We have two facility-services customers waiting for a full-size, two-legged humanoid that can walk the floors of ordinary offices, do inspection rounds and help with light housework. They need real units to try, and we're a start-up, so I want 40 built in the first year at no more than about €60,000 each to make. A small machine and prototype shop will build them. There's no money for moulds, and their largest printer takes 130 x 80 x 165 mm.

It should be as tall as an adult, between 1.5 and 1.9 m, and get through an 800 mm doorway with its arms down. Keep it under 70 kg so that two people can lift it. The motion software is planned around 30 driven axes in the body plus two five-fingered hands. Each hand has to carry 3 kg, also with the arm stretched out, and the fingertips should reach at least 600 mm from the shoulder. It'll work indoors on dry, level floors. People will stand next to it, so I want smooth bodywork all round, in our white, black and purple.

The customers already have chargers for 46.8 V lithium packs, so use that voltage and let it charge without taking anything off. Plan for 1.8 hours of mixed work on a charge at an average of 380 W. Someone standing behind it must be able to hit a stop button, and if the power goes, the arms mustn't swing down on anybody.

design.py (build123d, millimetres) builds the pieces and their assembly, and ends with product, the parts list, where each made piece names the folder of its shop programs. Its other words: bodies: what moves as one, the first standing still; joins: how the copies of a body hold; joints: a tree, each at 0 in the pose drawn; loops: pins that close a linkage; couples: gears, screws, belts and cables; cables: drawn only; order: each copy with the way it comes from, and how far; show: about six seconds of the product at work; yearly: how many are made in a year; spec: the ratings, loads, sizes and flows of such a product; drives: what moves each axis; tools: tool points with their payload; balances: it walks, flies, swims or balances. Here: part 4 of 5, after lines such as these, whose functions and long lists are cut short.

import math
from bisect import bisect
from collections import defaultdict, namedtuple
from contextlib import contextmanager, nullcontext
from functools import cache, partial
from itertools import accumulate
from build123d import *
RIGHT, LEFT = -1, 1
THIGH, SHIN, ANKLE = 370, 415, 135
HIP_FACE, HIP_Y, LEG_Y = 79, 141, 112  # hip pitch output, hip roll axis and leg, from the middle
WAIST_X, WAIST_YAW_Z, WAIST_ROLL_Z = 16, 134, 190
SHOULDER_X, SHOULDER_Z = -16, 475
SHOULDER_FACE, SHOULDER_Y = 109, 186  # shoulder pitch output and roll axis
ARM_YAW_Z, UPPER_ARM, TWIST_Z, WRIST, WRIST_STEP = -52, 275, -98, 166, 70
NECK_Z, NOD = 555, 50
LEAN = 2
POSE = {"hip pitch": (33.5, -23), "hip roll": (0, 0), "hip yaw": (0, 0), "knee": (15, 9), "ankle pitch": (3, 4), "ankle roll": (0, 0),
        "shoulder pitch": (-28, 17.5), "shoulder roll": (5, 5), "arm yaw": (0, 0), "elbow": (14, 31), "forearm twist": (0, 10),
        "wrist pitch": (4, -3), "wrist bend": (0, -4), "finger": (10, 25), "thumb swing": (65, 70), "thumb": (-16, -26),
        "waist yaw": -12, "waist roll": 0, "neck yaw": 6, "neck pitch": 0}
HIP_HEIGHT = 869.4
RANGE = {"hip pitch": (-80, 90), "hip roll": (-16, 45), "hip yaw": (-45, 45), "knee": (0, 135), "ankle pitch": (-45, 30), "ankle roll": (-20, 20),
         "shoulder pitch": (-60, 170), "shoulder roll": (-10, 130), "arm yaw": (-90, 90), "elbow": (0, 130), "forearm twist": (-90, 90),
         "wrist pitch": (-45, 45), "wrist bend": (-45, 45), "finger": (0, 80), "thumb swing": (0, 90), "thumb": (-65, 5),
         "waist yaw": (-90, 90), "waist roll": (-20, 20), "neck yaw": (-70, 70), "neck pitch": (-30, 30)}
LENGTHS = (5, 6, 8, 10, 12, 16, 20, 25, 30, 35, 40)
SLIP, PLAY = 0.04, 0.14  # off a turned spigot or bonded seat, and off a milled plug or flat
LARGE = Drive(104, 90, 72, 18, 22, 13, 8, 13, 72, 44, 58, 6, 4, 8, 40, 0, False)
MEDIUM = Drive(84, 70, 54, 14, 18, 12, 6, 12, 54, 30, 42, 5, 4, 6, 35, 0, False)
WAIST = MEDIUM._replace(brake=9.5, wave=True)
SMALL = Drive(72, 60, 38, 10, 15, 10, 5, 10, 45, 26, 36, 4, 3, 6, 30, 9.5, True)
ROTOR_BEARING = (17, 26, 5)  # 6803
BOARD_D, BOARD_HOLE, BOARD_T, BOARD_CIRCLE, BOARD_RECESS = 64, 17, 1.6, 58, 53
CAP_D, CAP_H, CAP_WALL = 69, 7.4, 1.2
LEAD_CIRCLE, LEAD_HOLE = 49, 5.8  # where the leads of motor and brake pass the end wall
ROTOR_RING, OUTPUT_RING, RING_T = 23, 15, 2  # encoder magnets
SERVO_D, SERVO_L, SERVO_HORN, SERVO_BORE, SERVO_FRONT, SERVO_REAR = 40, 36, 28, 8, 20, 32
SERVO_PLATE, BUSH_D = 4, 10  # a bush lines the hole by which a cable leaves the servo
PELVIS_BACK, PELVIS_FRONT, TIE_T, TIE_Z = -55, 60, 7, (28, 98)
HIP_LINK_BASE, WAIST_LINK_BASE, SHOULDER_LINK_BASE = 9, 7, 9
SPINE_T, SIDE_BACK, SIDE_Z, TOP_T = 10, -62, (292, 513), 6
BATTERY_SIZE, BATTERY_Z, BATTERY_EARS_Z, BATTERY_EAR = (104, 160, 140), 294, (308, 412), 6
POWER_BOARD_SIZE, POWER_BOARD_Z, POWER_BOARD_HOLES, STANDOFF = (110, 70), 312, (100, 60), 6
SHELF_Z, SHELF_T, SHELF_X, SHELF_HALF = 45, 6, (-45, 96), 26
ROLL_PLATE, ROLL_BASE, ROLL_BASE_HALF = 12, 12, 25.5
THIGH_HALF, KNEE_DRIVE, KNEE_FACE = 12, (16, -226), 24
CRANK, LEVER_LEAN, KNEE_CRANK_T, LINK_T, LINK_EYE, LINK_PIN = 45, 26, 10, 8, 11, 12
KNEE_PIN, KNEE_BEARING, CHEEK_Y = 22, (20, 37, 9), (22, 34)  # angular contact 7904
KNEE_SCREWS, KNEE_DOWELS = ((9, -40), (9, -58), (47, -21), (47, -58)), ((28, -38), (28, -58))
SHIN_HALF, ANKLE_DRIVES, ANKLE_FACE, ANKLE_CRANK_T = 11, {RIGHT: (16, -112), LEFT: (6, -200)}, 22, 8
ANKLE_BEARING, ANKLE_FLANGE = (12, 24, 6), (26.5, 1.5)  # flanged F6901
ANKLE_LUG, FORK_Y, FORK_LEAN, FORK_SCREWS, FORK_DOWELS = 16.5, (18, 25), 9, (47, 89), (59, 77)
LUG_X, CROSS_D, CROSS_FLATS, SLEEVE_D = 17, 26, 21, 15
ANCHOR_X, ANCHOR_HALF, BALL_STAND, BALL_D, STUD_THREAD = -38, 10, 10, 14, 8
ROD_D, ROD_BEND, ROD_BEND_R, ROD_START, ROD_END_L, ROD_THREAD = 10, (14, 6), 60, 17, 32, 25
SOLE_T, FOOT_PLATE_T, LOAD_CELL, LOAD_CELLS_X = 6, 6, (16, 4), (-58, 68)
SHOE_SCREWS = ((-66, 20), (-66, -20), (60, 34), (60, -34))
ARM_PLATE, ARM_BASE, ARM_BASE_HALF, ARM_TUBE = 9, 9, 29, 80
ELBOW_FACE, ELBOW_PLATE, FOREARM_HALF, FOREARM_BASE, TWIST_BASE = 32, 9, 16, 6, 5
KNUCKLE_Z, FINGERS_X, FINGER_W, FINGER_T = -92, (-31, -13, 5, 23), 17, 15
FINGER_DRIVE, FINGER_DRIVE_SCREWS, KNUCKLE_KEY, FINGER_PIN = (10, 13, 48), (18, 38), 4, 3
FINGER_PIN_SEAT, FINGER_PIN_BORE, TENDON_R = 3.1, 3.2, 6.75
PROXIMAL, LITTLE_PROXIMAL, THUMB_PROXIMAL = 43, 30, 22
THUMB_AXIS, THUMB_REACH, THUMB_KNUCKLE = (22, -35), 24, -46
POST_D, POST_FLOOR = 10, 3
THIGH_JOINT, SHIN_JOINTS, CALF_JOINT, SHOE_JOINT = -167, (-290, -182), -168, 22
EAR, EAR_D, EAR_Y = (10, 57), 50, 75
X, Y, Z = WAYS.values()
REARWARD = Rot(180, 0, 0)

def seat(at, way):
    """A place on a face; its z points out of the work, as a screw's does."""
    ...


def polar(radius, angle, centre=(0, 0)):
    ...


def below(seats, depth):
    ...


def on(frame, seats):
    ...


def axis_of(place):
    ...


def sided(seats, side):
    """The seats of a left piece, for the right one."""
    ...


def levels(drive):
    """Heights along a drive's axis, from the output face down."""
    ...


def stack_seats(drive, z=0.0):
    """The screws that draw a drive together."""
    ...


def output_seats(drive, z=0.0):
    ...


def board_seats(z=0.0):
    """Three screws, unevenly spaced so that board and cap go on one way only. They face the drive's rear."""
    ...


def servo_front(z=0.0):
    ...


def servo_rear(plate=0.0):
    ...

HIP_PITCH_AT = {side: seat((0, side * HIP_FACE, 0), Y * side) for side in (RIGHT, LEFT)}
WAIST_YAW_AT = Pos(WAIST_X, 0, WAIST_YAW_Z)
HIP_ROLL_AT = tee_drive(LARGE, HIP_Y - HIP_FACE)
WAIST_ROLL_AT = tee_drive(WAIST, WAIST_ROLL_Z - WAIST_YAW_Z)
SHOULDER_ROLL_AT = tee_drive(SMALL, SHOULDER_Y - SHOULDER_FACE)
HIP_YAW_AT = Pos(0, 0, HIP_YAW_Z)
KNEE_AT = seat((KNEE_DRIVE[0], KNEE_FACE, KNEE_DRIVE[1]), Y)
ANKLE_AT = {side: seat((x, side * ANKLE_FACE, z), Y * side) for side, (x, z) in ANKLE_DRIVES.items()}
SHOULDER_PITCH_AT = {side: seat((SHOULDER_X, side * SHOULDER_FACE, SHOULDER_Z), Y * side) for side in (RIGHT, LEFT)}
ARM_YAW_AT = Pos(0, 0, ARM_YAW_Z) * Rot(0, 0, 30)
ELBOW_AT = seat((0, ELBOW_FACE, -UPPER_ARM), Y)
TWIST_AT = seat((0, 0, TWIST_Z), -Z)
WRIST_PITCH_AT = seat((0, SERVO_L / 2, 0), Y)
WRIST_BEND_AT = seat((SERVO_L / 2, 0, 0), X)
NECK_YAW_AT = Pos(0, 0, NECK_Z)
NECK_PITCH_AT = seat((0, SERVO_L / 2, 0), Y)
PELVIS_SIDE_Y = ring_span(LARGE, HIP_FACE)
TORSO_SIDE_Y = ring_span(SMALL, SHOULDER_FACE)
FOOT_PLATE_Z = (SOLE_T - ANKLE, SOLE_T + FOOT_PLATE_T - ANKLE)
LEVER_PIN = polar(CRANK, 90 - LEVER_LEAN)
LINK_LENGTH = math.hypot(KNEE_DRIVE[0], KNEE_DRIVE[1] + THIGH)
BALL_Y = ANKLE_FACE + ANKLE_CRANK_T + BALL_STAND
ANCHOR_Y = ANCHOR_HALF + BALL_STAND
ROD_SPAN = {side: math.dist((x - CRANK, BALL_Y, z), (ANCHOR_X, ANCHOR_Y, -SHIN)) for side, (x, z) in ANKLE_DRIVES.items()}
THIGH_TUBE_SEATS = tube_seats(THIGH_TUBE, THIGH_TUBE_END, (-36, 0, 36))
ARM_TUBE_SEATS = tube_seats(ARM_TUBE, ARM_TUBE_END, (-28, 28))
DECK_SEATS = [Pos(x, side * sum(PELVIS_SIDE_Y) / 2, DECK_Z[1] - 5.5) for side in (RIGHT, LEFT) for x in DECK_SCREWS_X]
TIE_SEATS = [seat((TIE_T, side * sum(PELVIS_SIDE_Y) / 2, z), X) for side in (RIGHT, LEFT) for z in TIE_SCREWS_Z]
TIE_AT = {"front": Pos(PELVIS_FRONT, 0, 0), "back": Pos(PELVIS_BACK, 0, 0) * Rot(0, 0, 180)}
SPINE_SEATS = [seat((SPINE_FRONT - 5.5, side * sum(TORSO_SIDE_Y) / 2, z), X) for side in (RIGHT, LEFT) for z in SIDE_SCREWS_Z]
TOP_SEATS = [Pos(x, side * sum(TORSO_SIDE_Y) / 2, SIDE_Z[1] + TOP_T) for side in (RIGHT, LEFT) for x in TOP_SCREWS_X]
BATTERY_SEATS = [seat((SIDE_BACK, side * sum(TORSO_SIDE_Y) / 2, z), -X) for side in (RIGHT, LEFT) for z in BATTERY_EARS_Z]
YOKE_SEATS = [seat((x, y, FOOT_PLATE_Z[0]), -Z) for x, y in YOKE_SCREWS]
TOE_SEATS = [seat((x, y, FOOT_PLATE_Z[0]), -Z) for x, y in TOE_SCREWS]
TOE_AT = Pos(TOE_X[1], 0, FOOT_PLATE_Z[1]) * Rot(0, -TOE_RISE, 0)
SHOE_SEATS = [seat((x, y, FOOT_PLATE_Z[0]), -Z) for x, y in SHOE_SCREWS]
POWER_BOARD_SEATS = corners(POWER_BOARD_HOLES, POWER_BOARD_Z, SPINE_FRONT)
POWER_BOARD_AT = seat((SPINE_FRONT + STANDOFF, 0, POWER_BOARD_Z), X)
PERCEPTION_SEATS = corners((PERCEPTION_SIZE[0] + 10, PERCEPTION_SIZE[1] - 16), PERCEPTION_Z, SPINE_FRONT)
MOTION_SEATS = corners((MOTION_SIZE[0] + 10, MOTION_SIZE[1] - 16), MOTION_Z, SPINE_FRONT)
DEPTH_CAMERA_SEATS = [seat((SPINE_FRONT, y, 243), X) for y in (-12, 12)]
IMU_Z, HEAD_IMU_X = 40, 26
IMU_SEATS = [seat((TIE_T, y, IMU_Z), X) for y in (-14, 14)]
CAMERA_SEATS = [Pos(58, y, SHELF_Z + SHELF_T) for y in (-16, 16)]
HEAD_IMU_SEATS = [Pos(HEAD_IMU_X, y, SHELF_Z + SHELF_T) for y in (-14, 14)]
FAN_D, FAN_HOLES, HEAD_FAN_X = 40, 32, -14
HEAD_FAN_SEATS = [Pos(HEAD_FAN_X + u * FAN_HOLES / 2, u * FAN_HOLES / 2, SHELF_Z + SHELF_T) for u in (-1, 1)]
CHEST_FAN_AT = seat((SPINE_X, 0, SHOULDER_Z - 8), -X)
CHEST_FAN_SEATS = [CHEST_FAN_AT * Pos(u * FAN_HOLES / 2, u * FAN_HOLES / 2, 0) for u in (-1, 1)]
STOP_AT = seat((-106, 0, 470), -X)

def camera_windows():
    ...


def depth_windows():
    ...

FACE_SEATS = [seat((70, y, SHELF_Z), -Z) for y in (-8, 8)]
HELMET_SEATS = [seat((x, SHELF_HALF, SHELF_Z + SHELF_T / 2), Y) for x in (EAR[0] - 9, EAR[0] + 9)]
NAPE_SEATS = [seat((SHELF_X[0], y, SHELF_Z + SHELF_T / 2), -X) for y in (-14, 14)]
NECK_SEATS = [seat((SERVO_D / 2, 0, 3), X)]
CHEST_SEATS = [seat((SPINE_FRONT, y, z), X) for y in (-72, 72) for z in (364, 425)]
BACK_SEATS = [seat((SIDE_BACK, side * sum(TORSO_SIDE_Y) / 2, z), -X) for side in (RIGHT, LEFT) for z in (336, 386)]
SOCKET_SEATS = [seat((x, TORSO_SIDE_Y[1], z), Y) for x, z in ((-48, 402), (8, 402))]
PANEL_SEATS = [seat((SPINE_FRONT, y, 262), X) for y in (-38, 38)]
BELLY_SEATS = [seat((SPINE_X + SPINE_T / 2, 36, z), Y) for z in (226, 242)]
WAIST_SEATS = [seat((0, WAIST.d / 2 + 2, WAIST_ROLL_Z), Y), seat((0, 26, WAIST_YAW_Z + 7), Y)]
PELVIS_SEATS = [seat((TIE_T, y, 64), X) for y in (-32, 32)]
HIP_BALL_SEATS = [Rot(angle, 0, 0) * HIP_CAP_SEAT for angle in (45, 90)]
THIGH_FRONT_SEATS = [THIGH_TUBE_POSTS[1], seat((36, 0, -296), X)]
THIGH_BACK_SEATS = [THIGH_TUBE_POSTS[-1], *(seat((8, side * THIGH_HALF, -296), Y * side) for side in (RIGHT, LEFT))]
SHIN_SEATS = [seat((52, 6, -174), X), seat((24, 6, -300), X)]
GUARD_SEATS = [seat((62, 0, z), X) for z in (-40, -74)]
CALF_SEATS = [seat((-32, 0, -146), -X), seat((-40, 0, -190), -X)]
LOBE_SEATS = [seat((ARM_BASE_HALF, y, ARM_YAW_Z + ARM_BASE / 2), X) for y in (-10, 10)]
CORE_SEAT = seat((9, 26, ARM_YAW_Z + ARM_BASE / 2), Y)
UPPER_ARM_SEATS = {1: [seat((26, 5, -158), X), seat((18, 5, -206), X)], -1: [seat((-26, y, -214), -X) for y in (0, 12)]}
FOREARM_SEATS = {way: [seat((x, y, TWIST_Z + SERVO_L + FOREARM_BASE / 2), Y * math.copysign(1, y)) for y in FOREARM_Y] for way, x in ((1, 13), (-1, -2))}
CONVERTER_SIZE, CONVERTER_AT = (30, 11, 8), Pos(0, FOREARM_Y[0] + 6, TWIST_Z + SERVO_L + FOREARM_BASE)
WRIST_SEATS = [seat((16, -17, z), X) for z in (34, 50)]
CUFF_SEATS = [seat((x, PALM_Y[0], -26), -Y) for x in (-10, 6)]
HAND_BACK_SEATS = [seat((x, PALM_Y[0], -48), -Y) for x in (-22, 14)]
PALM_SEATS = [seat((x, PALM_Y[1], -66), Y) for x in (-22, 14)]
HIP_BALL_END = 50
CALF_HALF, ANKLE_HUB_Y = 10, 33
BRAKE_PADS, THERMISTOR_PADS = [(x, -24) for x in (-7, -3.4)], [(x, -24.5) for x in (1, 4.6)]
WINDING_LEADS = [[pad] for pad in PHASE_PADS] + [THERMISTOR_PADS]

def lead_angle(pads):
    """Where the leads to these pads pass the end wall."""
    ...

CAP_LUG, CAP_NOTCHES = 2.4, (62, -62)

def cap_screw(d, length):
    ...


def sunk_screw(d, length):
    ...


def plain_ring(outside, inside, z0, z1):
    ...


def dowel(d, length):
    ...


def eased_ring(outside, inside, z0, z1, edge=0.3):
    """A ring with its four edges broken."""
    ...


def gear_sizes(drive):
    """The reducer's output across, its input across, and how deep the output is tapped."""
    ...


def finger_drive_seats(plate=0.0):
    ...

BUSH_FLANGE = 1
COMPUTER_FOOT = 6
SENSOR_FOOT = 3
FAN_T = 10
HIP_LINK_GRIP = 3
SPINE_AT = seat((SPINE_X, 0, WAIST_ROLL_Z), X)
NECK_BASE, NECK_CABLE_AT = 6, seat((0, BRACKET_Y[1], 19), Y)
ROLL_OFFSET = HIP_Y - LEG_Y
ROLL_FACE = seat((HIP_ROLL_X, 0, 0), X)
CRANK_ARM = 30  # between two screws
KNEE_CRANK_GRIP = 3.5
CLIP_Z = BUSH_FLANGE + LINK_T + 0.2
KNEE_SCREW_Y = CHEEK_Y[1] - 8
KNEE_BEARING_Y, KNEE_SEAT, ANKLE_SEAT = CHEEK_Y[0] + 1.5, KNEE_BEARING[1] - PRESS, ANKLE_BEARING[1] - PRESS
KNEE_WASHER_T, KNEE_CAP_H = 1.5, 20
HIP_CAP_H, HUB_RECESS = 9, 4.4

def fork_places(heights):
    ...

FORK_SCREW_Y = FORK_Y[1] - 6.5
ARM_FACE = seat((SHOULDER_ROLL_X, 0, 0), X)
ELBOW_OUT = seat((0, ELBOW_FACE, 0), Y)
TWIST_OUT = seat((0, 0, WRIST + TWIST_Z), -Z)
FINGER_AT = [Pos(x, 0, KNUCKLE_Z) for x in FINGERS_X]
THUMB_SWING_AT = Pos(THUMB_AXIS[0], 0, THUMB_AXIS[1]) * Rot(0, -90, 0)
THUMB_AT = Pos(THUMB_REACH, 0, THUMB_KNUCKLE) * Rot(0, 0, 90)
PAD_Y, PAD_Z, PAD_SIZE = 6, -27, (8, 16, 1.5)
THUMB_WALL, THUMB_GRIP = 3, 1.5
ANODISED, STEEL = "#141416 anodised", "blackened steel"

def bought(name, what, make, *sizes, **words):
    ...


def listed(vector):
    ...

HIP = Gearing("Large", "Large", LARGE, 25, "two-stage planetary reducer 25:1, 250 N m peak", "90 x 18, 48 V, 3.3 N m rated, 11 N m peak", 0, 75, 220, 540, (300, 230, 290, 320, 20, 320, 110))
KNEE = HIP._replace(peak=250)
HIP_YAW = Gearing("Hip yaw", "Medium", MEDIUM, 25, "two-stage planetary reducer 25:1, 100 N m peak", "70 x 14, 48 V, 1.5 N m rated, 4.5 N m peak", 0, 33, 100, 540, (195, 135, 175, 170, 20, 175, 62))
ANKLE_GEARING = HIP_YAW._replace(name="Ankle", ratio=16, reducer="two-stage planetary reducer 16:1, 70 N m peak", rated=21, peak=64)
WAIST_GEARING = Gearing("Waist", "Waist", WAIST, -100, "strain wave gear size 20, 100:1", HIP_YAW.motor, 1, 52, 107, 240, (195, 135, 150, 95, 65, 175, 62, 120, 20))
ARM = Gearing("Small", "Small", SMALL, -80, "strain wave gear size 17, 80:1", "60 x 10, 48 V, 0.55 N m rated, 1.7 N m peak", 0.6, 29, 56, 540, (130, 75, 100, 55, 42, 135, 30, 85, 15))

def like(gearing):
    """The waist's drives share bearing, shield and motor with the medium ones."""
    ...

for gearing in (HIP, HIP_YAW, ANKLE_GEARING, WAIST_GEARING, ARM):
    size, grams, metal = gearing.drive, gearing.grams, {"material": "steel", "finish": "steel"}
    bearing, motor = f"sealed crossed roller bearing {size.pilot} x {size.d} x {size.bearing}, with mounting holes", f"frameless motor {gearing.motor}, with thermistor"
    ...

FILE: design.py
bought("Cable bush", "nylon cable bush 8 x 10 x 4", eased_ring, BUSH_D - SLIP, SERVO_BORE, -SERVO_PLATE, 0, material="PA6", finish="black plastic", grams=0.2)
bought("Insert", "INSERT M3x6", plain_ring, 4, 3, -6, 0)  # resin doesn't melt, so its knurl is set in epoxy


def screw(d, length, sunk=False):
    """Class 12.9, countersunk 10.9; all come with a dry locking patch (DIN 267-28)."""
    standard, kind, make = ("ISO10642", "Countersunk", sunk_screw) if sunk else ("ISO4762", "Cap", cap_screw)
    return bought(f"{kind} screw M{d}x{length}, thread lock", f"{standard} M{d}x{length}", make, d, length, finish=STEEL)


def pin(d, length):
    return bought(f"Dowel {d}x{length}", f"ISO2338 {d}x{length}", dowel, d, length)

# ================================================================ Links and joints
PLACES, BODIES, LINKS, MOTORS = defaultdict(list), {}, {}, []
JOINS, JOINTS, LOOPS, COUPLES, DRIVES, TOOLS, CABLES, ORDER = [], [], [], [], [], [], [], []
BENCHES = [ORDER]
HOME, TRAVEL = Location(), 150
SIDES, TITLES = {RIGHT: "right", LEFT: "left"}, {RIGHT: "Right", LEFT: "Left"}


def step(copies, *moves):
    """The next step of the assembly: the copies leave their place by these moves."""
    if not BENCHES[-1] or not moves:
        BENCHES[-1].append({"put": copies})
    elif len(moves) > 1:
        BENCHES[-1].append({"put": copies, "path": [listed(move) for move in moves]})
    else:
        BENCHES[-1].append({"put": copies, "from": listed(moves[0].normalized()), "travel": round(moves[0].length) if moves[0].length > 1.5 else TRAVEL})


GROUPS = []


@contextmanager
def aside(name, *moves):
    """What is put meanwhile is built on a bench of its own, and then comes in as one."""
    BENCHES.append([])
    yield
    GROUPS.append({"group": name, "steps": BENCHES.pop()})
    step([f"@{name}"], *moves)


def latest(piece):
    return f"{piece}-{len(PLACES[piece])}"


class Link:

    def __init__(self, name, frame, joint=None):
        self.name, self.frame, self.joint = name, frame, joint
        LINKS[name] = self

    def point(self, at):
        return (self.frame * Pos(at)).position

    def way(self, along):
        return self.point(along) - self.frame.position

    def hinge(self, joint, name, at, axis, angle=0.0, span=None):
        entry = {"name": joint, "type": "hinge", "on": self.name, "moves": name, "at": listed(self.point(at)), "axis": listed(self.way(axis))}
        JOINTS.append(entry | ({"range": [end - angle for end in span]} if span else {}))
        return Link(name, self.frame * Location(at, axis, angle), JOINTS[-1])

    def axis(self, kind, name, at, axis, side=None):
        """One of the robot's driven axes."""
        if side is None:
            return self.hinge(kind, name, at, axis, POSE[kind], RANGE[kind])
        return self.hinge(f"{SIDES[side]} {kind}", f"{SIDES[side]} {name}", at, axis, POSE[kind][side == LEFT], RANGE[kind])

    def add(self, piece, place=HOME):
        PLACES[piece].append(self.frame * place)
        BODIES.setdefault(self.name, []).append(f"{piece}-{len(PLACES[piece])}")
        return BODIES[self.name][-1]

    def put(self, piece, place=HOME, *moves, **joined):
        """It comes along the z of its place, unless moves are given; joined: glue=copy, press=copy."""
        copy = self.add(piece, place)
        step([copy], *map(self.way, moves or [axis_of(place)]))
        JOINS.extend([copy, other, how] for how, other in joined.items())
        return copy

    def put_all(self, piece, places, **joined):
        """Copies that come the same way go in one step."""
        ways = defaultdict(list)
        for place in places:
            ways[tuple(listed(axis_of(place)))].append(self.add(piece, place))
        for way, copies in ways.items():
            step(copies, self.way(way))
            JOINS.extend([copy, other, how] for copy in copies for how, other in joined.items())

    def bushed(self, piece, mouths, *moves):
        """A bracket, with a bush in each hole that a cable passes."""
        with aside(f"{self.name} {piece.lower()}", *map(self.way, moves or [Z])):
            self.put_all("Cable bush", mouths, glue=self.put(piece))

    def screws(self, seats, d, length, grip=0.0, sunk=False):
        self.put_all(screw(d, length, sunk), below(seats, -grip))

    def cover(self, piece, seats, *moves, place=HOME, d=3, trim=(), inserts=(), sunk=False):
        """A cover on its posts, with the sections and trim that are bonded to it: (piece, place, the way it comes from, and what it joins if not the first piece).
        inserts: the section that takes each seat's insert."""
        with aside(f"{self.name} {piece.lower()} {len(PLACES[piece]) + 1}", *map(self.way, moves)) if trim or inserts else nullcontext():
            copy = self.put(piece, place, *moves)
            for name, at, way, *onto in trim:
                self.put(name, at, way, glue=latest(*onto or [piece]))
            for at, name in zip(on(place, seats), inserts):
                self.put("Insert", at * REARWARD, glue=latest(name))
        if not inserts:
            self.screws(on(place, seats), d, 8 if d == 3 else 6, POST_FLOOR, sunk)
        return copy


def bearing(kind, outer_link, inner_link, place, *moves):
    """Both rings of a ball bearing; place is in the product's frame."""
    rings = [link.add(f"{kind} bearing {part} ring", link.frame.inverse() * place) for link, part in ((outer_link, "outer"), (inner_link, "inner"))]
    step(rings, *moves)
    return rings


def driven(joint, by, rated, peak, speed, **words):
    DRIVES.append({"joint": joint["name"], "by": by, "rated": rated, "peak": peak, "speed": speed, **words})


def joint_drive(gearing, carrier, at, output, face, joint=None, **words):
    """Builds a drive into the ring of the carrier, at at; face is the same place on the link that it turns."""
    drive, size, z, ways = gearing.drive, gearing.size, levels(gearing.drive), axis_of(carrier.frame * at)
    turning = output.joint if output.joint and output.joint["on"] == carrier.name else carrier.joint
    name, forward = turning["name"], axis_of(at)
    spinner = carrier.hinge(f"{name} rotor", f"{name} rotor", at.position, forward)
    shaft_at, lifted = Pos(-at.position) * at, lambda height: Pos(0, 0, height)
    with aside(f"{name} motor", -ways):
        housing = carrier.put(f"{size} housing", at)
        rear = bearing("Rotor", carrier, spinner, carrier.frame * at * lifted(z.floor + 0.2 - ROTOR_BEARING[2]), ways)
        if gearing.brake:
            brake = [carrier.add(f"{size} brake body", at), spinner.add(f"{size} brake disc", shaft_at)]
            step(brake, ways)
        coils = carrier.put(f"{like(gearing)} stator", at, glue=housing)
        with aside(f"{name} rotor", ways):
            shaft = spinner.put(f"{size} rotor shaft", shaft_at)
            magnets = spinner.put(f"{like(gearing)} rotor", shaft_at, glue=shaft)
        with aside(f"{name} shield", ways):
            shield = carrier.put(f"{like(gearing)} shield", at)
            front = bearing("Rotor", carrier, spinner, carrier.frame * at * lifted(z.front_bearing), -ways)
        spinner.put("Rotor encoder ring", shaft_at * lifted(z.wall - 0.4 - RING_T), -forward, glue=shaft)
        carrier.put("Thermal pad", at * lifted(z.wall) * REARWARD, glue=housing)
        carrier.put("Driver board", at * lifted(z.board) * REARWARD)
    gear = [link.add(f"{gearing.name} reducer {part}", place) for link, part, place in ((carrier, "ring", at), (output, "output", face), (spinner, "input", shaft_at))]
    step(gear, ways)
    rings = [link.add(f"{like(gearing)} bearing {part} ring", place) for link, part, place in ((carrier, "outer", at), (output, "inner", face))]
    step(rings, ways)
    carrier.screws(on(at, stack_seats(drive, z.heads)), drive.screw, drive.length)
    hub = output.put(f"{size} output hub", face, glue=rings[1])
    output.put("Output encoder ring", face * lifted(z.board - BOARD_T - RING_T), -axis_of(face), glue=hub)
    carrier.put("Drive cap", at * lifted(z.board - BOARD_T) * REARWARD)
    carrier.screws(on(at, board_seats(z.board)), 2.5, 8, BOARD_T + CAP_LUG)
    JOINS.extend([[rear[0], housing, "press"], [front[0], shield, "press"], [rear[1], shaft, "press"], [front[1], shaft, "press"], [gear[2], shaft, "glue"]])
    if gearing.brake:
        JOINS.extend([[brake[0], housing, "glue"], [brake[1], shaft, "glue"]])
    MOTORS.append((carrier, drive, at))
    sense = round(ways.dot(Vector(turning["axis"]))) * (1 if turning is output.joint else -1)
    COUPLES.append({"follows": spinner.name, "drive": name, "ratio": sense * gearing.ratio, "between": [gear[2], gear[1]], "unit": True})
    driven(joint or turning, [coils, magnets], **({"rated": gearing.rated, "peak": gearing.peak, "speed": gearing.speed, "brake": bool(gearing.brake)} | words))


def output_screws(drive, link, face, grip, sunk=False):
    """Through the link and the bearing's inner ring into the reducer."""
    room = grip + drive.bearing + gear_sizes(drive)[2] - 0.5
    link.screws(on(face, output_seats(drive)), drive.out, max(length for length in LENGTHS if length <= room), grip, sunk)


def servo(carrier, at, output, face, plate, way, speed):
    """A bought servo, screwed by its back to the carrier."""
    parts = [carrier.add("Servo case", at), output.add("Servo output", face)]
    step(parts, carrier.way(way))
    carrier.screws(on(at, servo_rear(plate)), 3, 12 if plate > 5 else 10, sunk=True)
    driven(output.joint if output.joint["on"] == carrier.name else carrier.joint, parts, 5, 11, speed)


def behind_servo(at, plate):
    return at * Pos(0, 0, -SERVO_L - plate) * REARWARD


def servo_screws(link, face, plate):
    link.screws(on(face, servo_front(plate)), 3, 12 if plate > 5 else 10, sunk=True)


# ================================================================ Leg
def build_foot(ankle, foot):
    yoke, lugs = foot.put("Foot yoke"), []
    for way in (-1, 1):
        place = foot.frame * seat((way * (LUG_X - ANKLE_FLANGE[1]), 0, 0), X * way)
        lugs.append(bearing("Ankle", foot, ankle, place, foot.way(X * -way * 10), foot.way(Z * 60)))
    cross = ankle.put("Ankle cross", Rot(90, 0, 0), Z)
    for way in (-1, 1):
        ankle.put("Ankle sleeve", seat((way * CROSS_FLATS / 2, 0, 0), X * way), Z)
    roll_pin = ankle.put(pin(ANKLE_BEARING[0], 45), seat((-22.5, 0, 0), X), press=cross)
    JOINS.extend(join for outer, inner in lugs for join in ([outer, yoke, "press"], [inner, roll_pin, "press"]))
    return cross


def build_sole(foot):
    with aside(f"{foot.name} shoe", foot.way(-Z * 200)):
        plate = foot.put("Foot plate")
        toe_block = foot.put("Toe block")
        foot.screws(TOE_SEATS, 5, 12, sunk=True)
        with aside(f"{foot.name} upper", foot.way(Z)):
            heel = foot.put("Shoe heel")
            toe = foot.put("Shoe toe", HOME, X, glue=heel)
            for x, y in SHOE_SCREWS:
                foot.put("Insert", seat((x, y, FOOT_PLATE_Z[1]), -Z), glue=heel if x < SHOE_JOINT else toe)
        foot.screws(SHOE_SEATS, 3, 12, sunk=True)
        foot.put_all("Load cell", [seat((x, 0, FOOT_PLATE_Z[0] + LOAD_CELL[1]), -Z) for x in LOAD_CELLS_X], glue=plate)
        instep = foot.put("Instep", glue=toe)
        foot.put("Tongue", glue=instep)
    foot.screws(YOKE_SEATS, 5, 16, sunk=True)
    for pad in ("Heel pad", "Forefoot pad"):
        foot.put(pad, Pos(0, 0, -ANKLE), -Z, glue=plate)
    foot.put("Toe pad", TOE_AT * Pos(0, 0, -SOLE_T), -Z, glue=toe_block)


def crank_angle(side, anchor):
    """The ankle crank's angle below straight back, for the foot's ball at anchor in the shin's frame."""
    x, z = ANKLE_DRIVES[side]
    rod, reach = math.sqrt(ROD_SPAN[side] ** 2 - (side * BALL_Y - anchor.Y) ** 2), math.hypot(anchor.X - x, anchor.Z - z)
    return math.degrees(math.atan2(z - anchor.Z, x - anchor.X) - math.acos((CRANK ** 2 + reach ** 2 - rod ** 2) / (2 * CRANK * reach)))


def build_rod(crank, foot, side):
    """The upper drive (RIGHT) has the long rod."""
    name, top, bottom = crank.name.replace("crank", "rod"), (-CRANK, side * BALL_Y, 0), (ANCHOR_X, side * ANCHOR_Y, 0)
    up = (crank.point(top) - foot.point(bottom)).normalized()
    rod = Link(name, Location(Plane(crank.point(top), x_dir=crank.way(Y).cross(up), z_dir=up)))
    JOINTS.append({"name": name, "type": "ball", "on": crank.name, "moves": name, "at": listed(crank.point(top)), "axis": listed(crank.way(Y))})
    LOOPS.append({"between": [name, foot.name], "type": "ball", "at": listed(foot.point(bottom)), "axis": listed(foot.way(Y))})
    bends = ROD_BEND if side == RIGHT else (0, 0)
    with aside(name, crank.way(Y * side)):
        rod.put("Long rod" if side == RIGHT else "Short rod")
        for end, link, ball in ((Rot(0, bends[0], 0), crank, top), (Pos(0, 0, -ROD_SPAN[side]) * Rot(0, 180 - bends[1], 0), foot, bottom)):
            rod.put("Rod nut", end * Pos(0, 0, -ROD_END_L - 5))
            step([rod.add("Rod end", end), link.add("Ball stud", seat(ball, Y * side))], rod.way(axis_of(end)))


def build_shin(shin, leg):
    ankle = shin.axis("ankle pitch", "ankle", (0, 0, -SHIN), -Y, leg)
    foot = ankle.axis("ankle roll", "foot", (0, 0, 0), X * leg, leg)
    frame, cranks = shin.put("Shin frame"), {}
    for places, d, length in ((KNEE_DOWELS, 6, 50), (fork_places(FORK_DOWELS), 5, 40)):
        shin.put_all(pin(d, length), [seat((x, -length / 2, z), Y) for x, z in places], press=frame)
    for side, level, joint, other in ((RIGHT, "upper", ankle.joint, foot.joint), (LEFT, "lower", foot.joint, ankle.joint)):
        (x, z), name = ANKLE_DRIVES[side], f"{SIDES[leg]} {level} crank"
        anchor = (shin.frame.inverse() * foot.frame * Pos(ANCHOR_X, side * ANCHOR_Y, 0)).position
        crank = cranks[side] = shin.hinge(name, name, (x, 0, z), -Y, crank_angle(side, anchor))
        face = seat((0, side * ANKLE_FACE, 0), Y * side) * Rot(0, 0, 180 - CRANK_ARM)
        both = 2 * (-ANCHOR_X if side == RIGHT else ANCHOR_Y) / CRANK  # both motors work each of the ankle's axes; each is listed under one of them
        joint_drive(ANKLE_GEARING, shin, ANKLE_AT[side], crank, face, joint, rated=round(both * ANKLE_GEARING.rated), peak=round(both * ANKLE_GEARING.peak), **{"with": other["name"]})
        crank.put("Ankle crank", face)
        output_screws(MEDIUM, crank, face, ANKLE_CRANK_T)
    with aside(foot.name, shin.way(-Z)):
        cross = build_foot(ankle, foot)
    for side in (RIGHT, LEFT):
        cheek_at = Pos(0, 0, -SHIN) * Rot(0, FORK_LEAN, 0) * Rot(0, 0, 90 - 90 * side)
        with aside(f"{foot.name} {SIDES[side]} cheek", shin.way(Y * side)):
            cheek = shin.put("Ankle cheek", cheek_at)
            outer, inner = bearing("Ankle", shin, ankle, shin.frame * cheek_at * seat((0, FORK_Y[0] - ANKLE_FLANGE[1], 0), Y), shin.way(Y * -side))
        JOINS.extend([[outer, cheek, "press"], [inner, cross, "press"]])
        shin.screws([cheek_at * seat((0, FORK_SCREW_Y, z), Y) for z in FORK_SCREWS], 5, 16)
        build_rod(cranks[side], foot, side)
    build_sole(foot)


def build_knee(thigh, shin, frame, leg):
    name, angle = f"{SIDES[leg]} knee", POSE["knee"][leg == LEFT]
    crank = thigh.hinge(f"{name} crank", f"{name} crank", (KNEE_DRIVE[0], 0, KNEE_DRIVE[1]), Y, angle)
    face, eye = seat((0, KNEE_FACE, 0), Y) * Rot(0, 0, LEVER_LEAN - 90 - CRANK_ARM), (LEVER_PIN[0], CHEEK_Y[1], LEVER_PIN[1])
    joint_drive(KNEE, thigh, KNEE_AT, crank, face, shin.joint)
    with aside(crank.name, crank.way(Y)):
        arm = crank.put("Knee crank", face)
        pins = {crank: crank.put("Link pin", seat(eye, Y), -Y, press=arm)}
    output_screws(LARGE, crank, face, KNEE_CRANK_GRIP)
    thigh.put("Knee pin", seat((0, 0, -THIGH), Y), press=frame)
    with aside(shin.name, shin.way(-Z)):
        build_shin(shin, leg)
    for side, piece in ((RIGHT, "Plain cheek"), (LEFT, "Lever cheek")):
        with aside(f"{name} lever", shin.way(Y)) if side == LEFT else nullcontext():
            cheek = shin.put(piece, HOME, Y * side)
            if side == LEFT:
                pins[shin] = shin.put("Link pin", seat(eye, Y), -Y, press=cheek)
        shin.screws([seat((x, side * KNEE_SCREW_Y, z), Y * side) for x, z in KNEE_SCREWS], 6, 25)
        outer, _ = bearing("Knee", shin, thigh, shin.frame * seat((0, side * KNEE_BEARING_Y, 0), Y * side), shin.way(Y * side))
        JOINS.append([outer, cheek, "press"])
    link = crank.hinge(f"{name} link", f"{name} link", eye, Y)
    link.frame = Location(Plane(crank.point(eye), x_dir=shin.point(eye) - crank.point(eye), z_dir=shin.way(Y)))
    LOOPS.append({"between": [link.name, shin.name], "at": listed(shin.point(eye)), "axis": listed(shin.way(Y))})
    with aside(link.name, shin.way(Y)):
        bar = link.put("Knee link", Pos(0, 0, BUSH_FLANGE))
        for x in (0, LINK_LENGTH):
            link.put("Link bush", Pos(x, 0, 0), -Z, press=bar)
    for part in (crank, shin):
        part.put("Link clip", seat(eye, Y) * Pos(0, 0, CLIP_Z), -X * 20, snap=pins[part])
    for side in (RIGHT, LEFT):
        washer_at = seat((0, side * (KNEE_BEARING_Y + KNEE_BEARING[2]), -THIGH), Y * side)
        thigh.put("Knee washer", washer_at)
        thigh.put("Knee cap", washer_at * Pos(0, 0, KNEE_WASHER_T))
        thigh.screws([washer_at], 5, 30, KNEE_WASHER_T + KNEE_CAP_H, sunk=True)  # 0.4 N m sets the preload; the locking patch keeps it


def dress_shin(shin):
    shin.cover("Upper calf cover", CALF_SEATS, -X, trim=[("Lower calf cover", HOME, -Z)])
    for side in (RIGHT, LEFT):
        word = TITLES[side]
        trim = [(f"{word} upper shin shell", HOME, Z), (f"{word} lower shin shell", HOME, -Z), (f"{word} shin insert", HOME, Y * side),
                ("Hub cap", seat((ANCHOR_X, side * ANKLE_HUB_Y, -SHIN), Y * side), Y * side, f"{word} lower shin shell")]
        shin.cover(f"{word} middle shin shell", sided(SHIN_SEATS, side), Y * side, trim=trim)
    shin.cover("Knee guard", GUARD_SEATS, X, trim=[("Shin badge", HOME, X)])


def build_leg(pelvis, hip, leg):
    word, tee = TITLES[leg], Pos(0, -leg * HIP_Y, 0) * HIP_PITCH_AT[leg]
    swivel = hip.axis("hip roll", "hip swivel", (0, 0, 0), X * leg, leg)
    thigh = swivel.axis("hip yaw", "thigh", (0, -leg * ROLL_OFFSET, 0), Z * leg, leg)
    shin = thigh.axis("knee", "shin", (0, 0, -THIGH), Y, leg)
    hip.put("Hip link", tee)
    output_screws(LARGE, hip, tee, HIP_LINK_GRIP)
    joint_drive(HIP, hip, tee * HIP_ROLL_AT, swivel, ROLL_FACE)
    with aside(f"{SIDES[leg]} leg", swivel.way(X * 300)):
        frame = thigh.put("Thigh frame")
        build_knee(thigh, shin, frame, leg)
        with aside(f"{SIDES[leg]} hip yaw", thigh.way(Z)):
            yaw_face = Pos(0, -leg * ROLL_OFFSET, 0) * HIP_YAW_AT
            thigh.put("Thigh tube")
            joint_drive(HIP_YAW, thigh, HIP_YAW_AT, swivel, yaw_face)
        thigh.screws(THIGH_TUBE_SEATS, 4, 12, sunk=True)
        swivel.put(f"{word} roll link")
        output_screws(MEDIUM, swivel, yaw_face, ROLL_BASE, sunk=True)
        dress_shin(shin)
    output_screws(LARGE, swivel, ROLL_FACE, ROLL_PLATE)
    hip.cover(f"{word} hip ball", sided(HIP_BALL_SEATS, leg), Y * leg)
    cap_at = seat((0, leg * HIP_BALL_END, 0), Y * leg)
    hip.put("Hip cap", cap_at)
    hip.screws([cap_at], 3, 12, HIP_CAP_H, sunk=True)
    return thigh


def dress_thigh(thigh, side):
    thigh.cover("Lower thigh back shell", THIGH_BACK_SEATS, -X, trim=[("Upper thigh back shell", HOME, Z)])
    thigh.cover("Lower thigh front shell", THIGH_FRONT_SEATS, X, trim=[(f"{TITLES[side]} thigh front shell", HOME, Z), ("Knee plate", HOME, X)])


# ================================================================ Arm and hand
FINGERS = ("little finger", "ring finger", "middle finger", "index finger")
FINGER_RATING = (0.8, 1.5, 120)


def finger_drive(carrier, at, output, face, grip, way):
    parts = [carrier.add("Finger drive case", at), output.add("Finger drive output", face)]
    step(parts, carrier.way(way))
    carrier.screws(on(at, finger_drive_seats(grip)), 2, 8 if grip > 2 else 6)
    driven(output.joint, parts, *FINGER_RATING)


def build_digit(root, piece, length, angle):
    """Two tendons from the knuckle's fixed drum bend the tip as far as the root."""
    name = root.name.replace(" finger", "") + " tip"
    tip = root.hinge(name, name, (0, 0, -length), X, angle)
    with aside(root.name, root.way(-Z)):
        segment = root.put(piece)
        end = tip.put("Fingertip", HOME, -Z)
        root.put(pin(FINGER_PIN, 16), seat((-8, 0, -length), X), glue=segment)
        tip.put("Finger pad", seat((0, PAD_Y, PAD_Z), Y), glue=end)
    root.put("Knuckle key", HOME, X, glue=segment)
    COUPLES.append({"follows": name, "drive": root.joint["name"], "ratio": 1, "cable": True})


def build_hand(hand, side):
    word, turn, pose = SIDES[side], Rot(0, 0, 90 + 90 * side), {kind: POSE[kind][side == LEFT] for kind in ("finger", "thumb")}
    for finger, at in zip(FINGERS, FINGER_AT):
        with aside(f"{word} {finger} unit", hand.way(Y * -side)):
            root = hand.hinge(f"{word} {finger}", f"{word} {finger}", at.position, X * -side, pose["finger"], RANGE["finger"])
            root.frame *= turn
            parts = [hand.add("Finger drive case", at * turn), root.add("Finger drive output")]
            step(parts)
            build_digit(root, *(("Little finger root", LITTLE_PROXIMAL) if at is FINGER_AT[0] else ("Finger root", PROXIMAL)), pose["finger"])
        hand.screws(on(at * turn, finger_drive_seats(SERVO_PLATE)), 2, 8)
        driven(root.joint, parts, *FINGER_RATING)
        if finger in FINGERS[2:]:  # the thumb swings out of their way
            root.joint["after"] = {f"{word} thumb swing": -POSE["thumb swing"][side == LEFT]}
    palm = hand.cover(f"{TITLES[side]} palm cover", sided(PALM_SEATS, -side), Y * -side, d=2.5)
    base = hand.axis("thumb swing", "thumb base", THUMB_SWING_AT.position, Z * -side, side)
    thumb = base.hinge(f"{word} thumb", f"{word} thumb", THUMB_AT.position, Y, pose["thumb"], RANGE["thumb"])
    thumb.frame *= Rot(THUMB_AT.orientation)
    with aside(f"{word} thumb unit", hand.way(Y * -side)):
        holder = base.put("Thumb base")
        finger_drive(base, THUMB_AT, thumb, HOME, THUMB_GRIP, -Z)
        build_digit(thumb, "Thumb root", THUMB_PROXIMAL, pose["thumb"])
        swing = [hand.add("Finger drive case", THUMB_SWING_AT * turn), base.add("Finger drive output", Rot(0, -90, 0))]
        step(swing, base.way(-X))
        base.put("Knuckle key", Rot(0, -90, 0), Z, glue=holder)
    hand.screws(on(THUMB_SWING_AT * turn, finger_drive_seats(SERVO_PLATE)), 2, 8)
    driven(base.joint, swing, *FINGER_RATING)
    hand.cover(f"{TITLES[side]} hand back", sided(HAND_BACK_SEATS, -side), Y * side, d=2.5)
    TOOLS.append({"on": palm, "at": listed(hand.point((0, -side * 11, -70))), "payload_kg": 3})

def build_forearm(forearm, side):
    word = TITLES[side]
    wrist = forearm.axis("forearm twist", "wrist", (0, 0, -WRIST), Z * side, side)
    yoke = wrist.axis("wrist pitch", "wrist yoke", (0, 0, 0), -Y, side)
    hand = yoke.axis("wrist bend", "hand", (0, 0, -WRIST_STEP), X * side, side)
    bend_face = Pos(0, 0, -WRIST_STEP) * WRIST_BEND_AT
    forearm.bushed("Forearm bracket", [behind_servo(TWIST_AT, FOREARM_BASE)])
    servo(forearm, TWIST_AT, wrist, TWIST_OUT, FOREARM_BASE, -Z, 720)
    forearm.put("Hand converter", CONVERTER_AT, glue=latest("Forearm bracket"))
    wrist.bushed("Twist bracket", [TWIST_OUT * Pos(0, 0, TWIST_BASE)], -Z)
    servo_screws(wrist, TWIST_OUT, TWIST_BASE)
    servo(wrist, WRIST_PITCH_AT, yoke, WRIST_PITCH_AT, SERVO_PLATE, Y, 720)
    yoke.put("Wrist yoke", HOME, Y)
    servo_screws(yoke, WRIST_PITCH_AT, SERVO_PLATE)
    with aside(hand.name, yoke.way(-X)):
        hand.put(f"{word} palm frame")
        servo(hand, WRIST_BEND_AT, yoke, bend_face, SERVO_PLATE, X, 720)
        build_hand(hand, side)
    servo_screws(yoke, bend_face, SERVO_PLATE)
    hand.cover(f"{word} cuff", sided(CUFF_SEATS, -side), Y * side, d=2.5)
    for way, end in ((1, "front"), (-1, "back")):
        seats = [seat((way * place.position.X, *tuple(place.position)[1:]), X * way) for place in WRIST_SEATS]
        shell = wrist.cover(f"Wrist {end} shell", seats, X * way, trim=[(f"Wrist {end} band", HOME, X * way)])
    wrist.put("Wrist plate", Rot(0, 0, 90 - 90 * side), Y * side, glue=shell)


def build_arm(shoulder, side):
    tee = Pos(-SHOULDER_X, -side * SHOULDER_Y, -SHOULDER_Z) * SHOULDER_PITCH_AT[side]
    swivel = shoulder.axis("shoulder roll", "shoulder swivel", (0, 0, 0), X * side, side)
    upper = swivel.axis("arm yaw", "upper arm", (0, 0, 0), Z * side, side)
    forearm = upper.axis("elbow", "forearm", (0, 0, -UPPER_ARM), -Y, side)
    shoulder.put("Shoulder link", tee)
    output_screws(SMALL, shoulder, tee, SHOULDER_LINK_BASE)
    joint_drive(ARM, shoulder, tee * SHOULDER_ROLL_AT, swivel, ARM_FACE)
    with aside(f"{SIDES[side]} arm", swivel.way(X * 6), swivel.way(Y * side * 200)):
        upper.put("Elbow frame")
        joint_drive(ARM, upper, ELBOW_AT, forearm, ELBOW_OUT)
        upper.put("Hub cap", ELBOW_AT * Pos(0, 0, levels(SMALL).end) * REARWARD, glue=latest("Drive cap"))  # on foam tape, which peels off
        with aside(f"{SIDES[side]} arm yaw", upper.way(Z)):
            upper.put("Arm tube")
            joint_drive(ARM, upper, ARM_YAW_AT, swivel, ARM_YAW_AT)
        upper.screws(ARM_TUBE_SEATS, 4, 12, sunk=True)
        swivel.put("Arm link")
        output_screws(SMALL, swivel, ARM_YAW_AT, ARM_BASE)
        upper.cover("Upper arm back shell", UPPER_ARM_SEATS[-1], -X, trim=[("Upper arm strip", HOME, -X)])
        upper.cover("Upper arm front shell", UPPER_ARM_SEATS[1], X)
        with aside(forearm.name, forearm.way(Y * 4), forearm.way(-Z * 100)):
            build_forearm(forearm, side)
        output_screws(SMALL, forearm, ELBOW_OUT, ELBOW_PLATE)
        forearm.put("Hub cap", ELBOW_OUT * Pos(0, 0, ELBOW_PLATE), glue=latest("Forearm bracket"))  # on foam tape, which peels off to bare the screws
        trim = [("Forearm strip", HOME, -X), ("Left forearm plate", HOME, Y), ("Right forearm plate", HOME, -Y)]
        forearm.cover("Forearm back shell", FOREARM_SEATS[-1], -X, trim=trim, sunk=True)
        forearm.cover("Forearm front shell", FOREARM_SEATS[1], X, sunk=True)
    output_screws(SMALL, swivel, ARM_FACE, ARM_PLATE)
    turn, word = Rot(0, 0, 90 - 90 * side), TITLES[side]
    swivel.cover("Shoulder core", [CORE_SEAT], Y * side, place=turn)
    for way, end in ((1, "front"), (-1, "back")):
        rail = "Front shoulder rail" if way == side else "Back shoulder rail"
        trim = [(rail, turn, Y * side)] + [(f"{word} shoulder fin", Rot(0, 0, 180), -X)] * (way < 0)
        swivel.cover(f"{word} {end} lobe", LOBE_SEATS, X * way, place=Rot(0, 0, 90 - 90 * way), trim=trim)


# ================================================================ Head, torso and pelvis
def build_head(neck, head):
    neck.bushed("Neck bracket", [Pos(0, 0, NECK_BASE), NECK_CABLE_AT, Pos(0, 0, NOD) * NECK_PITCH_AT * Pos(0, 0, SERVO_PLATE)])
    servo_screws(neck, HOME, NECK_BASE)
    nod_face, shelf = Pos(0, 0, NOD) * NECK_PITCH_AT, SHELF_Z + SHELF_T
    with aside("head", neck.way(-Y)):
        head.bushed("Head carrier", [behind_servo(NECK_PITCH_AT, SERVO_PLATE)])
        servo(head, NECK_PITCH_AT, neck, nod_face, SERVO_PLATE, Y, 180)
        for piece, place, seats, grip, length in (("Stereo camera", HOME, CAMERA_SEATS, SENSOR_FOOT, 8), ("Inertial unit", Pos(HEAD_IMU_X, 0, shelf), HEAD_IMU_SEATS, SENSOR_FOOT, 8),
                                                  ("Fan", Pos(HEAD_FAN_X, 0, shelf), HEAD_FAN_SEATS, FAN_T, 16)):
            head.put(piece, place)
            head.screws(seats, 3, length, grip)
    servo_screws(neck, nod_face, SERVO_PLATE)
    for way in (1, -1):
        neck.cover("Neck cover", NECK_SEATS, X * way, place=Rot(0, 0, 90 - 90 * way))
    head.cover("Visor", below(FACE_SEATS, -1), X, trim=[("Brow shell", HOME, Z), ("Jaw shell", HOME, -Z), *(("Window", at, axis_of(at)) for at in camera_windows())])
    head.cover("Nape cover", NAPE_SEATS, -X)
    for side, word in TITLES.items():
        half = head.cover(f"{word} helmet half", sided(HELMET_SEATS, side), Y * side)
        head.put("Hub cap", seat((EAR[0], side * EAR_Y, EAR[1]), Y * side), glue=half)  # on foam tape, which peels off to bare the screws


def build_torso(torso, shoulders, neck):
    torso.put("Spine")
    for side, shoulder in shoulders.items():
        with aside(f"{SIDES[side]} torso side", torso.way(-X)):
            torso.put("Torso side", Pos(0, min(side * y for y in TORSO_SIDE_Y), 0))
            joint_drive(ARM, torso, SHOULDER_PITCH_AT[side], shoulder, Pos(-SHOULDER_X, -side * SHOULDER_Y, -SHOULDER_Z) * SHOULDER_PITCH_AT[side])
    torso.screws(SPINE_SEATS, 5, 12)
    torso.put("Fan", CHEST_FAN_AT)
    torso.screws(CHEST_FAN_SEATS, 3, 16, FAN_T)
    with aside("top plate", torso.way(Z)):
        torso.put("Top plate")
        servo(torso, NECK_YAW_AT, neck, HOME, TOP_T, Z, 180)
    torso.screws(TOP_SEATS, 4, 12, sunk=True)
    torso.put_all("Standoff", POWER_BOARD_SEATS)
    torso.put("Power board", POWER_BOARD_AT)
    torso.screws(POWER_BOARD_SEATS, 3, 6, STANDOFF + BOARD_T)
    for piece, seats, grip, length in (("Perception computer", PERCEPTION_SEATS, COMPUTER_FOOT, 12), ("Motion computer", MOTION_SEATS, COMPUTER_FOOT, 12), ("Depth camera", DEPTH_CAMERA_SEATS, SENSOR_FOOT, 12)):
        torso.put(piece, HOME, X)
        torso.screws(seats, 3, length, grip)


def dress_torso(torso):
    from_behind = lambda seats: [at * Pos(0, 0, -SPINE_T) * REARWARD for at in seats]
    panel = "Lower belly panel"
    torso.cover(panel, PANEL_SEATS, X, trim=[("Upper belly panel", HOME, Z), *(("Window", at, axis_of(at)) for at in depth_windows())], inserts=[panel] * len(PANEL_SEATS))
    torso.screws(from_behind(PANEL_SEATS), 3, 16)
    for side, word in TITLES.items():
        torso.cover(f"{word} middle belly cover", sided(BELLY_SEATS, side), Y * side, trim=[(f"{word} front belly cover", HOME, X), (f"{word} rear belly cover", HOME, -X)])
    sections = [(f"{word} {level} chest shell", HOME, Y * side) for side, word in TITLES.items() for level in ("lower", "upper")]
    collars = [(f"{word} collar", HOME, Z, f"{word} upper chest shell") for word in TITLES.values()]
    torso.cover("Breastplate", CHEST_SEATS, X, trim=sections + collars, inserts=[name for name, *_ in sections])
    torso.screws(from_behind(CHEST_SEATS), 3, 16)
    torso.put("Battery", HOME, -X)
    torso.screws(BATTERY_SEATS, 4, 12, BATTERY_EAR)
    with aside("back shell", torso.way(-X)):
        upper = torso.put("Upper back shell")
        lower = torso.put("Lower back shell", HOME, -Z, glue=upper)
        for side, word in TITLES.items():
            flanks = [torso.put(f"{word} {level} flank", HOME, Y * side, glue=middle) for level, middle in (("upper", upper), ("lower", lower))]
            JOINS.append([*flanks, "glue"])
        torso.put("Stop button", STOP_AT)
        torso.put("Stop button nut", STOP_AT * Pos(0, 0, -3) * REARWARD)
    torso.screws(BACK_SEATS, 3, 8, POST_FLOOR)
    for side, word in TITLES.items():
        torso.cover(f"{word} lower socket", sided(SOCKET_SEATS, side), Y * side, trim=[(f"{word} upper socket", HOME, Z)])


def build_pelvis(pelvis, hips, waist):
    pelvis.put("Pelvis tie", TIE_AT["front"])
    pelvis.put("Inertial unit", TIE_AT["front"] * seat((TIE_T, 0, IMU_Z), X) * Rot(0, 0, 90))
    pelvis.screws(on(TIE_AT["front"], IMU_SEATS), 3, 8, SENSOR_FOOT)
    for side, hip in hips.items():
        with aside(f"{SIDES[side]} pelvis side", pelvis.way(-X)):
            pelvis.put("Pelvis side", Pos(0, min(side * y for y in PELVIS_SIDE_Y), 0))
            joint_drive(HIP, pelvis, HIP_PITCH_AT[side], hip, Pos(0, -side * HIP_Y, 0) * HIP_PITCH_AT[side])
    pelvis.put("Pelvis tie", TIE_AT["back"], -X)
    pelvis.screws([at * place for at in TIE_AT.values() for place in TIE_SEATS], 5, 16)
    with aside("pelvis deck", pelvis.way(Z)):
        pelvis.put("Pelvis deck")
        joint_drive(WAIST_GEARING, pelvis, WAIST_YAW_AT, waist, Pos(0, 0, WAIST_YAW_Z))
    pelvis.screws(DECK_SEATS, 5, 16)


def build_robot():
    pelvis = Link("pelvis", Pos(0, 0, HIP_HEIGHT) * Rot(0, LEAN, 0))
    hips = {side: pelvis.axis("hip pitch", "hip", (0, side * HIP_Y, 0), -Y, side) for side in SIDES}
    waist = pelvis.axis("waist yaw", "waist", (WAIST_X, 0, 0), Z)
    torso = waist.axis("waist roll", "torso", (0, 0, WAIST_ROLL_Z), X)
    torso.frame *= Pos(0, 0, -WAIST_ROLL_Z)
    shoulders = {side: torso.axis("shoulder pitch", "shoulder", (SHOULDER_X, side * SHOULDER_Y, SHOULDER_Z), -Y, side) for side in SIDES}
    neck = torso.axis("neck yaw", "neck", (0, 0, NECK_Z), Z)
    head = neck.axis("neck pitch", "head", (0, 0, NOD), Y)
    build_pelvis(pelvis, hips, waist)
    tee = Pos(0, 0, WAIST_YAW_Z)
    waist.put("Waist link", tee)
    output_screws(WAIST, waist, tee, WAIST_LINK_BASE)
    joint_drive(WAIST_GEARING, waist, tee * WAIST_ROLL_AT, torso, SPINE_AT)
    thighs = [build_leg(pelvis, hip, side) for side, hip in hips.items()]
    seat_shells = [(f"{word} seat shell", HOME, -Z, f"{word} pelvis back shell") for word in TITLES.values()]
    for end, way, lower in (("front", X, [("Pelvis apron", HOME, -Z)]), ("back", -X, [*seat_shells, ("Pelvis floor", HOME, -Z, "Left seat shell")])):
        pelvis.cover(f"Left pelvis {end} shell", on(TIE_AT[end], PELVIS_SEATS), way, trim=[(f"Right pelvis {end} shell", HOME, -Y), *lower])
    for thigh, side in zip(thighs, hips):
        dress_thigh(thigh, side)
    with aside("torso", torso.way(X)):
        build_torso(torso, shoulders, neck)
    output_screws(WAIST, torso, SPINE_AT, SPINE_T)
    for side, word in TITLES.items():
        waist.cover(f"{word} waist cover", sided(WAIST_SEATS, side), Y * side)
    build_head(neck, head)
    dress_torso(torso)
    for side, shoulder in shoulders.items():
        build_arm(shoulder, side)


build_robot()


# ================================================================ Cables
# The corners of each cable's way, in the frame of the link that it lies on.
WAYS_OF = {
    "battery": ((74, -48, 312), (74, -63, 272), (2, -64, 268)),
    "trunk": ((68, -22, 282), (67, -24, 237), (51, -5, 221), (46, 0, 192)),
    "waist tee": ((-57, 26, 12), (-35, 22, 18), (-1, 0, -2)),
    "hip supply": ((40, 43, 56), (51, 24, 49), (40, 7, 52), (23, 4, 43)),
    "pelvis sensor": ((79, 0, 62), (74, -1, 74), (57, -19, 70), (45, -42, 61), (38, -37, 60)),
    "hip tee": ((-1, 0, -1), (-40, 24, 13), (-48, 23, 20)),
    "roll link": ((33, 0, -1), (42, 0, -36), (35, -21, -59), (4, -28, -72)),
    "thigh": ((16, 35, -150), (18, 35, -170), (32, 35, -175), (54, 13, -174), (52, -29, -175), (40, -51, -183)),
    "above knee": ((37, -51, -275), (15, -27, -285), (-12, -10, -288), (-14, 14, -319), (-16, 17, -352)),
    "below knee": ((-17, 18, -22), (-20, 23, -63), (-11, 39, -71), (20, 45, -65), (34, 46, -72)),
    "ankle drives": ((42, 44, -156), (63, 13, -159), (63, -13, -156), (33, -44, -155)),
    "above ankle": ((26, -43, -244), (27, -21, -272), (29, -14, -372)),
    "below ankle": ((33, -10, 8), (47, -4, -52), (67, -1, -96), (74, 0, -105)),
    "sole": ((72, 2, -114), (55, 19, -117), (-37, 19, -117), (-57, 1, -118)),
    "shoulder supply": ((67, 42, 284), (62, 63, 301), (46, 60, 350), (44, 65, 449), (22, 63, 451), (12, 45, 441), (2, 41, 442)),
    "shoulder tee": ((-3, 2, 2), (-36, 19, 10), (-47, 18, 37)),
    "arm link": ((32, -1, -1), (34, 0, -37), (1, 0, -44)),
    "upper arm": ((-1, 32, -120), (-1, 29, -159), (-3, 9, -183), (-1, -10, -202), (13, -16, -238), (18, -36, -241)),
    "forearm": ((1, 37, -4), (0, 34, -36), (0, 3, -48)),
    "wrist yoke": ((0, 22, 0), (0, 19, -27), (6, 6, -27), (19, 0, -32), (22, 0, -70)),
    "hand": ((-5, 24, -15), (-7, 16, -29)),
    "thumb": ((11, 10, -35), (24, 9, -35)),
    "neck supply": ((64, 24, 284), (60, 66, 294), (43, 68, 345), (41, 61, 380), (44, 59, 501), (38, 21, 522), (25, 9, 523)),
    "neck": ((0, 2, 16), (0, 26, 20), (0, 26, 49)),
    "head": ((-1, -26, 2), (-10, -29, 40), (-5, -30, 54), (6, -23, 58)),
    "camera line": ((60, -49, 453), (56, -55, 470), (49, -52, 508), (37, -21, 521), (25, -9, 523)),
    "perception supply": ((64, 36, 341),),
    "motion supply": ((70, -2, 314), (80, -54, 331), (66, -60, 474)),
    "depth line": ((103, -20, 300), (76, -28, 338)),
    "stop": ((-61, 1, 469), (-19, 29, 441), (21, 29, 437), (30, 30, 420), (36, 30, 372), (36, 32, 351), (50, 40, 346), (59, 46, 328)),
    "chest fan": ((20, 1, 439), (29, 9, 423), (35, 20, 373), (36, 22, 351), (52, 27, 346), (61, 46, 308)),
}
HARNESS, LIGHT_HARNESS, LEAD_D, FINGER_LEAD, PHASE_WIRE, SIGNAL_WIRE, FAN_WIRE, TENDON = 3, 2, 1.5, 1.2, 1.2, 0.7, 0.9, 0.6
FAN_TERMINALS, PLUG_PITCH = 6, 2.5  # apart on the fan; JST XH
BEND = 3.3  # radius, in diameters
IN, OUT = -1, 1  # the notches of a drive's cap


def spots(link, *points, place=HOME, side=1):
    return [(link.name, link.point((place * Pos(x, side * y, z)).position)) for x, y, z in points]


def along(link, name, **words):
    return spots(link, *WAYS_OF[name], **words)


def cable(d, *runs, finish="black rubber"):
    """Straight from corner to corner, with a bend at each."""
    route, through = [spot for run in runs for spot in run], []
    headings = [(end - start).normalized() for (_, start), (_, end) in zip(route, route[1:])]
    for (link, corner), before, after in zip(route, [headings[0], *headings], [*headings, headings[-1]]):
        half = math.radians(before.get_angle(after)) / 2
        cut, inward = BEND * d * math.tan(half), BEND * d * (1 / math.cos(half) - 1)
        bend = [(corner - before * cut, before), (corner + after * cut, after)] if cut > 0.2 else [(corner, after)]
        if half > math.pi / 8:
            bend.insert(1, (corner + (after - before).normalized() * inward, (before + after).normalized()))
        through += [[link, listed(point), listed(heading)] for point, heading in bend]
    CABLES.append({"d": d, "finish": finish, "through": through})


def socket(link, drive, at, notch):
    """Where a cable ends on a driver board, behind one of the cap's notches."""
    return spots(link, (*polar(20, notch * CAP_NOTCHES[0]), levels(drive).board - BOARD_T - 2.5), place=at)


def hollow_shaft(link, drive, at):
    """From the driver board forward through the hollow shaft."""
    under_cap = levels(drive).end + CAP_WALL + HARNESS / 2 + 0.1
    return spots(link, (15, 0, under_cap + 1), (-2.4, 0, under_cap - 0.6), (-1, 0, -drive.bearing - 12), place=at)


def motor_leads(link, drive, at):
    """Three phases, the thermistor's pair and the brake's pair, each through its hole in the end wall to its pads."""
    z = levels(drive)
    for pads in WINDING_LEADS + [BRAKE_PADS] * bool(drive.brake):
        for k, (x, y) in enumerate(pads):
            out = lambda radius: polar(radius, lead_angle(pads) + (len(pads) - 1 - 2 * k))
            if pads is BRAKE_PADS:
                start = [(*out(LEAD_CIRCLE / 2), z.floor)]
            elif drive.brake:
                start = [(*out(max(drive.gap / 2 + 2, 25)), z.winding - drive.winding), (*out(LEAD_CIRCLE / 2 + 0.3), z.floor)]
            else:
                start = [(*out(drive.gap / 2 + 2), z.floor + 1.5), (*out(LEAD_CIRCLE / 2 - 0.7), z.floor + 1.5)]
            cable(PHASE_WIRE if len(pads) == 1 else SIGNAL_WIRE, spots(link, *start, (x, -y, z.board), place=at))


def in_servo(link, at, depth):
    """A socket in the servo's bore, so far from its output face."""
    return spots(link, (0, 0, -depth), place=at)


def on_power_board(u, v):
    return spots(LINKS["torso"], (u, v, BOARD_T + 4), place=POWER_BOARD_AT)


def wire_leg(side):
    pelvis, (hip, swivel, thigh, shin, foot) = LINKS["pelvis"], (LINKS[f"{SIDES[side]} {name}"] for name in ("hip", "hip swivel", "thigh", "shin", "foot"))
    tee, (heel, toe), cell = Pos(0, -side * HIP_Y, 0) * HIP_PITCH_AT[side], LOAD_CELLS_X, FOOT_PLATE_Z[0] + LOAD_CELL[1]
    cable(HARNESS, socket(pelvis, WAIST, WAIST_YAW_AT, side), along(pelvis, "hip supply", side=side), socket(pelvis, LARGE, HIP_PITCH_AT[side], -side))
    cable(HARNESS, hollow_shaft(pelvis, LARGE, HIP_PITCH_AT[side]), along(hip, "hip tee", place=tee), socket(hip, LARGE, tee * HIP_ROLL_AT, IN))
    cable(HARNESS, hollow_shaft(hip, LARGE, tee * HIP_ROLL_AT), along(swivel, "roll link", side=side), hollow_shaft(thigh, MEDIUM, HIP_YAW_AT)[::-1])
    cable(HARNESS, socket(thigh, MEDIUM, HIP_YAW_AT, OUT), along(thigh, "thigh"), socket(thigh, LARGE, KNEE_AT, IN))
    cable(HARNESS, socket(thigh, LARGE, KNEE_AT, OUT), along(thigh, "above knee"), along(shin, "below knee"), socket(shin, MEDIUM, ANKLE_AT[RIGHT], OUT))
    cable(HARNESS, socket(shin, MEDIUM, ANKLE_AT[RIGHT], IN), along(shin, "ankle drives"), socket(shin, MEDIUM, ANKLE_AT[LEFT], IN))
    cable(LEAD_D, socket(shin, MEDIUM, ANKLE_AT[LEFT], OUT), along(shin, "above ankle"), along(foot, "below ankle"), spots(foot, (toe + 1, 0, cell)))
    cable(LEAD_D, spots(foot, (toe - 1, 0, cell)), along(foot, "sole"), spots(foot, (heel, 0, cell)))


def wire_hand(hand, side):
    top, (wide, thick, _), word = KNUCKLE_Z + FINGER_DRIVE[2], FINGER_DRIVE, SIDES[side]
    cable(FINGER_LEAD, spots(hand, (-4, 0.47 * SERVO_D, -7), side=-side), along(hand, "hand", side=-side), spots(hand, (-8, thick / 2, THUMB_AXIS[1]), side=-side))
    cable(FINGER_LEAD, spots(hand, (FINGERS_X[1], 0, THUMB_AXIS[1] - wide / 2), (FINGERS_X[1], 0, top)))
    for left, right in zip(FINGERS_X, FINGERS_X[1:]):
        cable(FINGER_LEAD, spots(hand, (left + wide / 2, 0, top - 4), (right - wide / 2, 0, top - 4)))
    cable(FINGER_LEAD, spots(hand, (8, thick / 2, THUMB_AXIS[1]), side=-side), along(hand, "thumb", side=-side), spots(LINKS[f"{word} thumb base"], (THUMB_REACH / 2, 0, 0), (THUMB_REACH - thick / 2, 0, 0)))
    for name, carrier in [(f"{word} {finger}", hand) for finger in FINGERS] + [(f"{word} thumb", LINKS[f"{word} thumb base"])]:
        root, tip = LINKS[name], LINKS[name.replace(" finger", "") + " tip"]
        length = math.dist(root.frame.position, tip.frame.position)
        lean = math.degrees(math.asin(2 * TENDON_R / length))
        for flank in (-1, 1):  # crossed, from the knuckle's fixed drum to the tip's; each wraps on round both and is potted there
            y, z = polar(TENDON_R, -lean)
            ends = [root.point((flank * TENDON, flank * v, w)) for v, w in ((y, z), (0, -length / 2), (-y, -length - z))]
            cable(TENDON, zip((carrier.name, root.name, tip.name), ends), finish="steel")
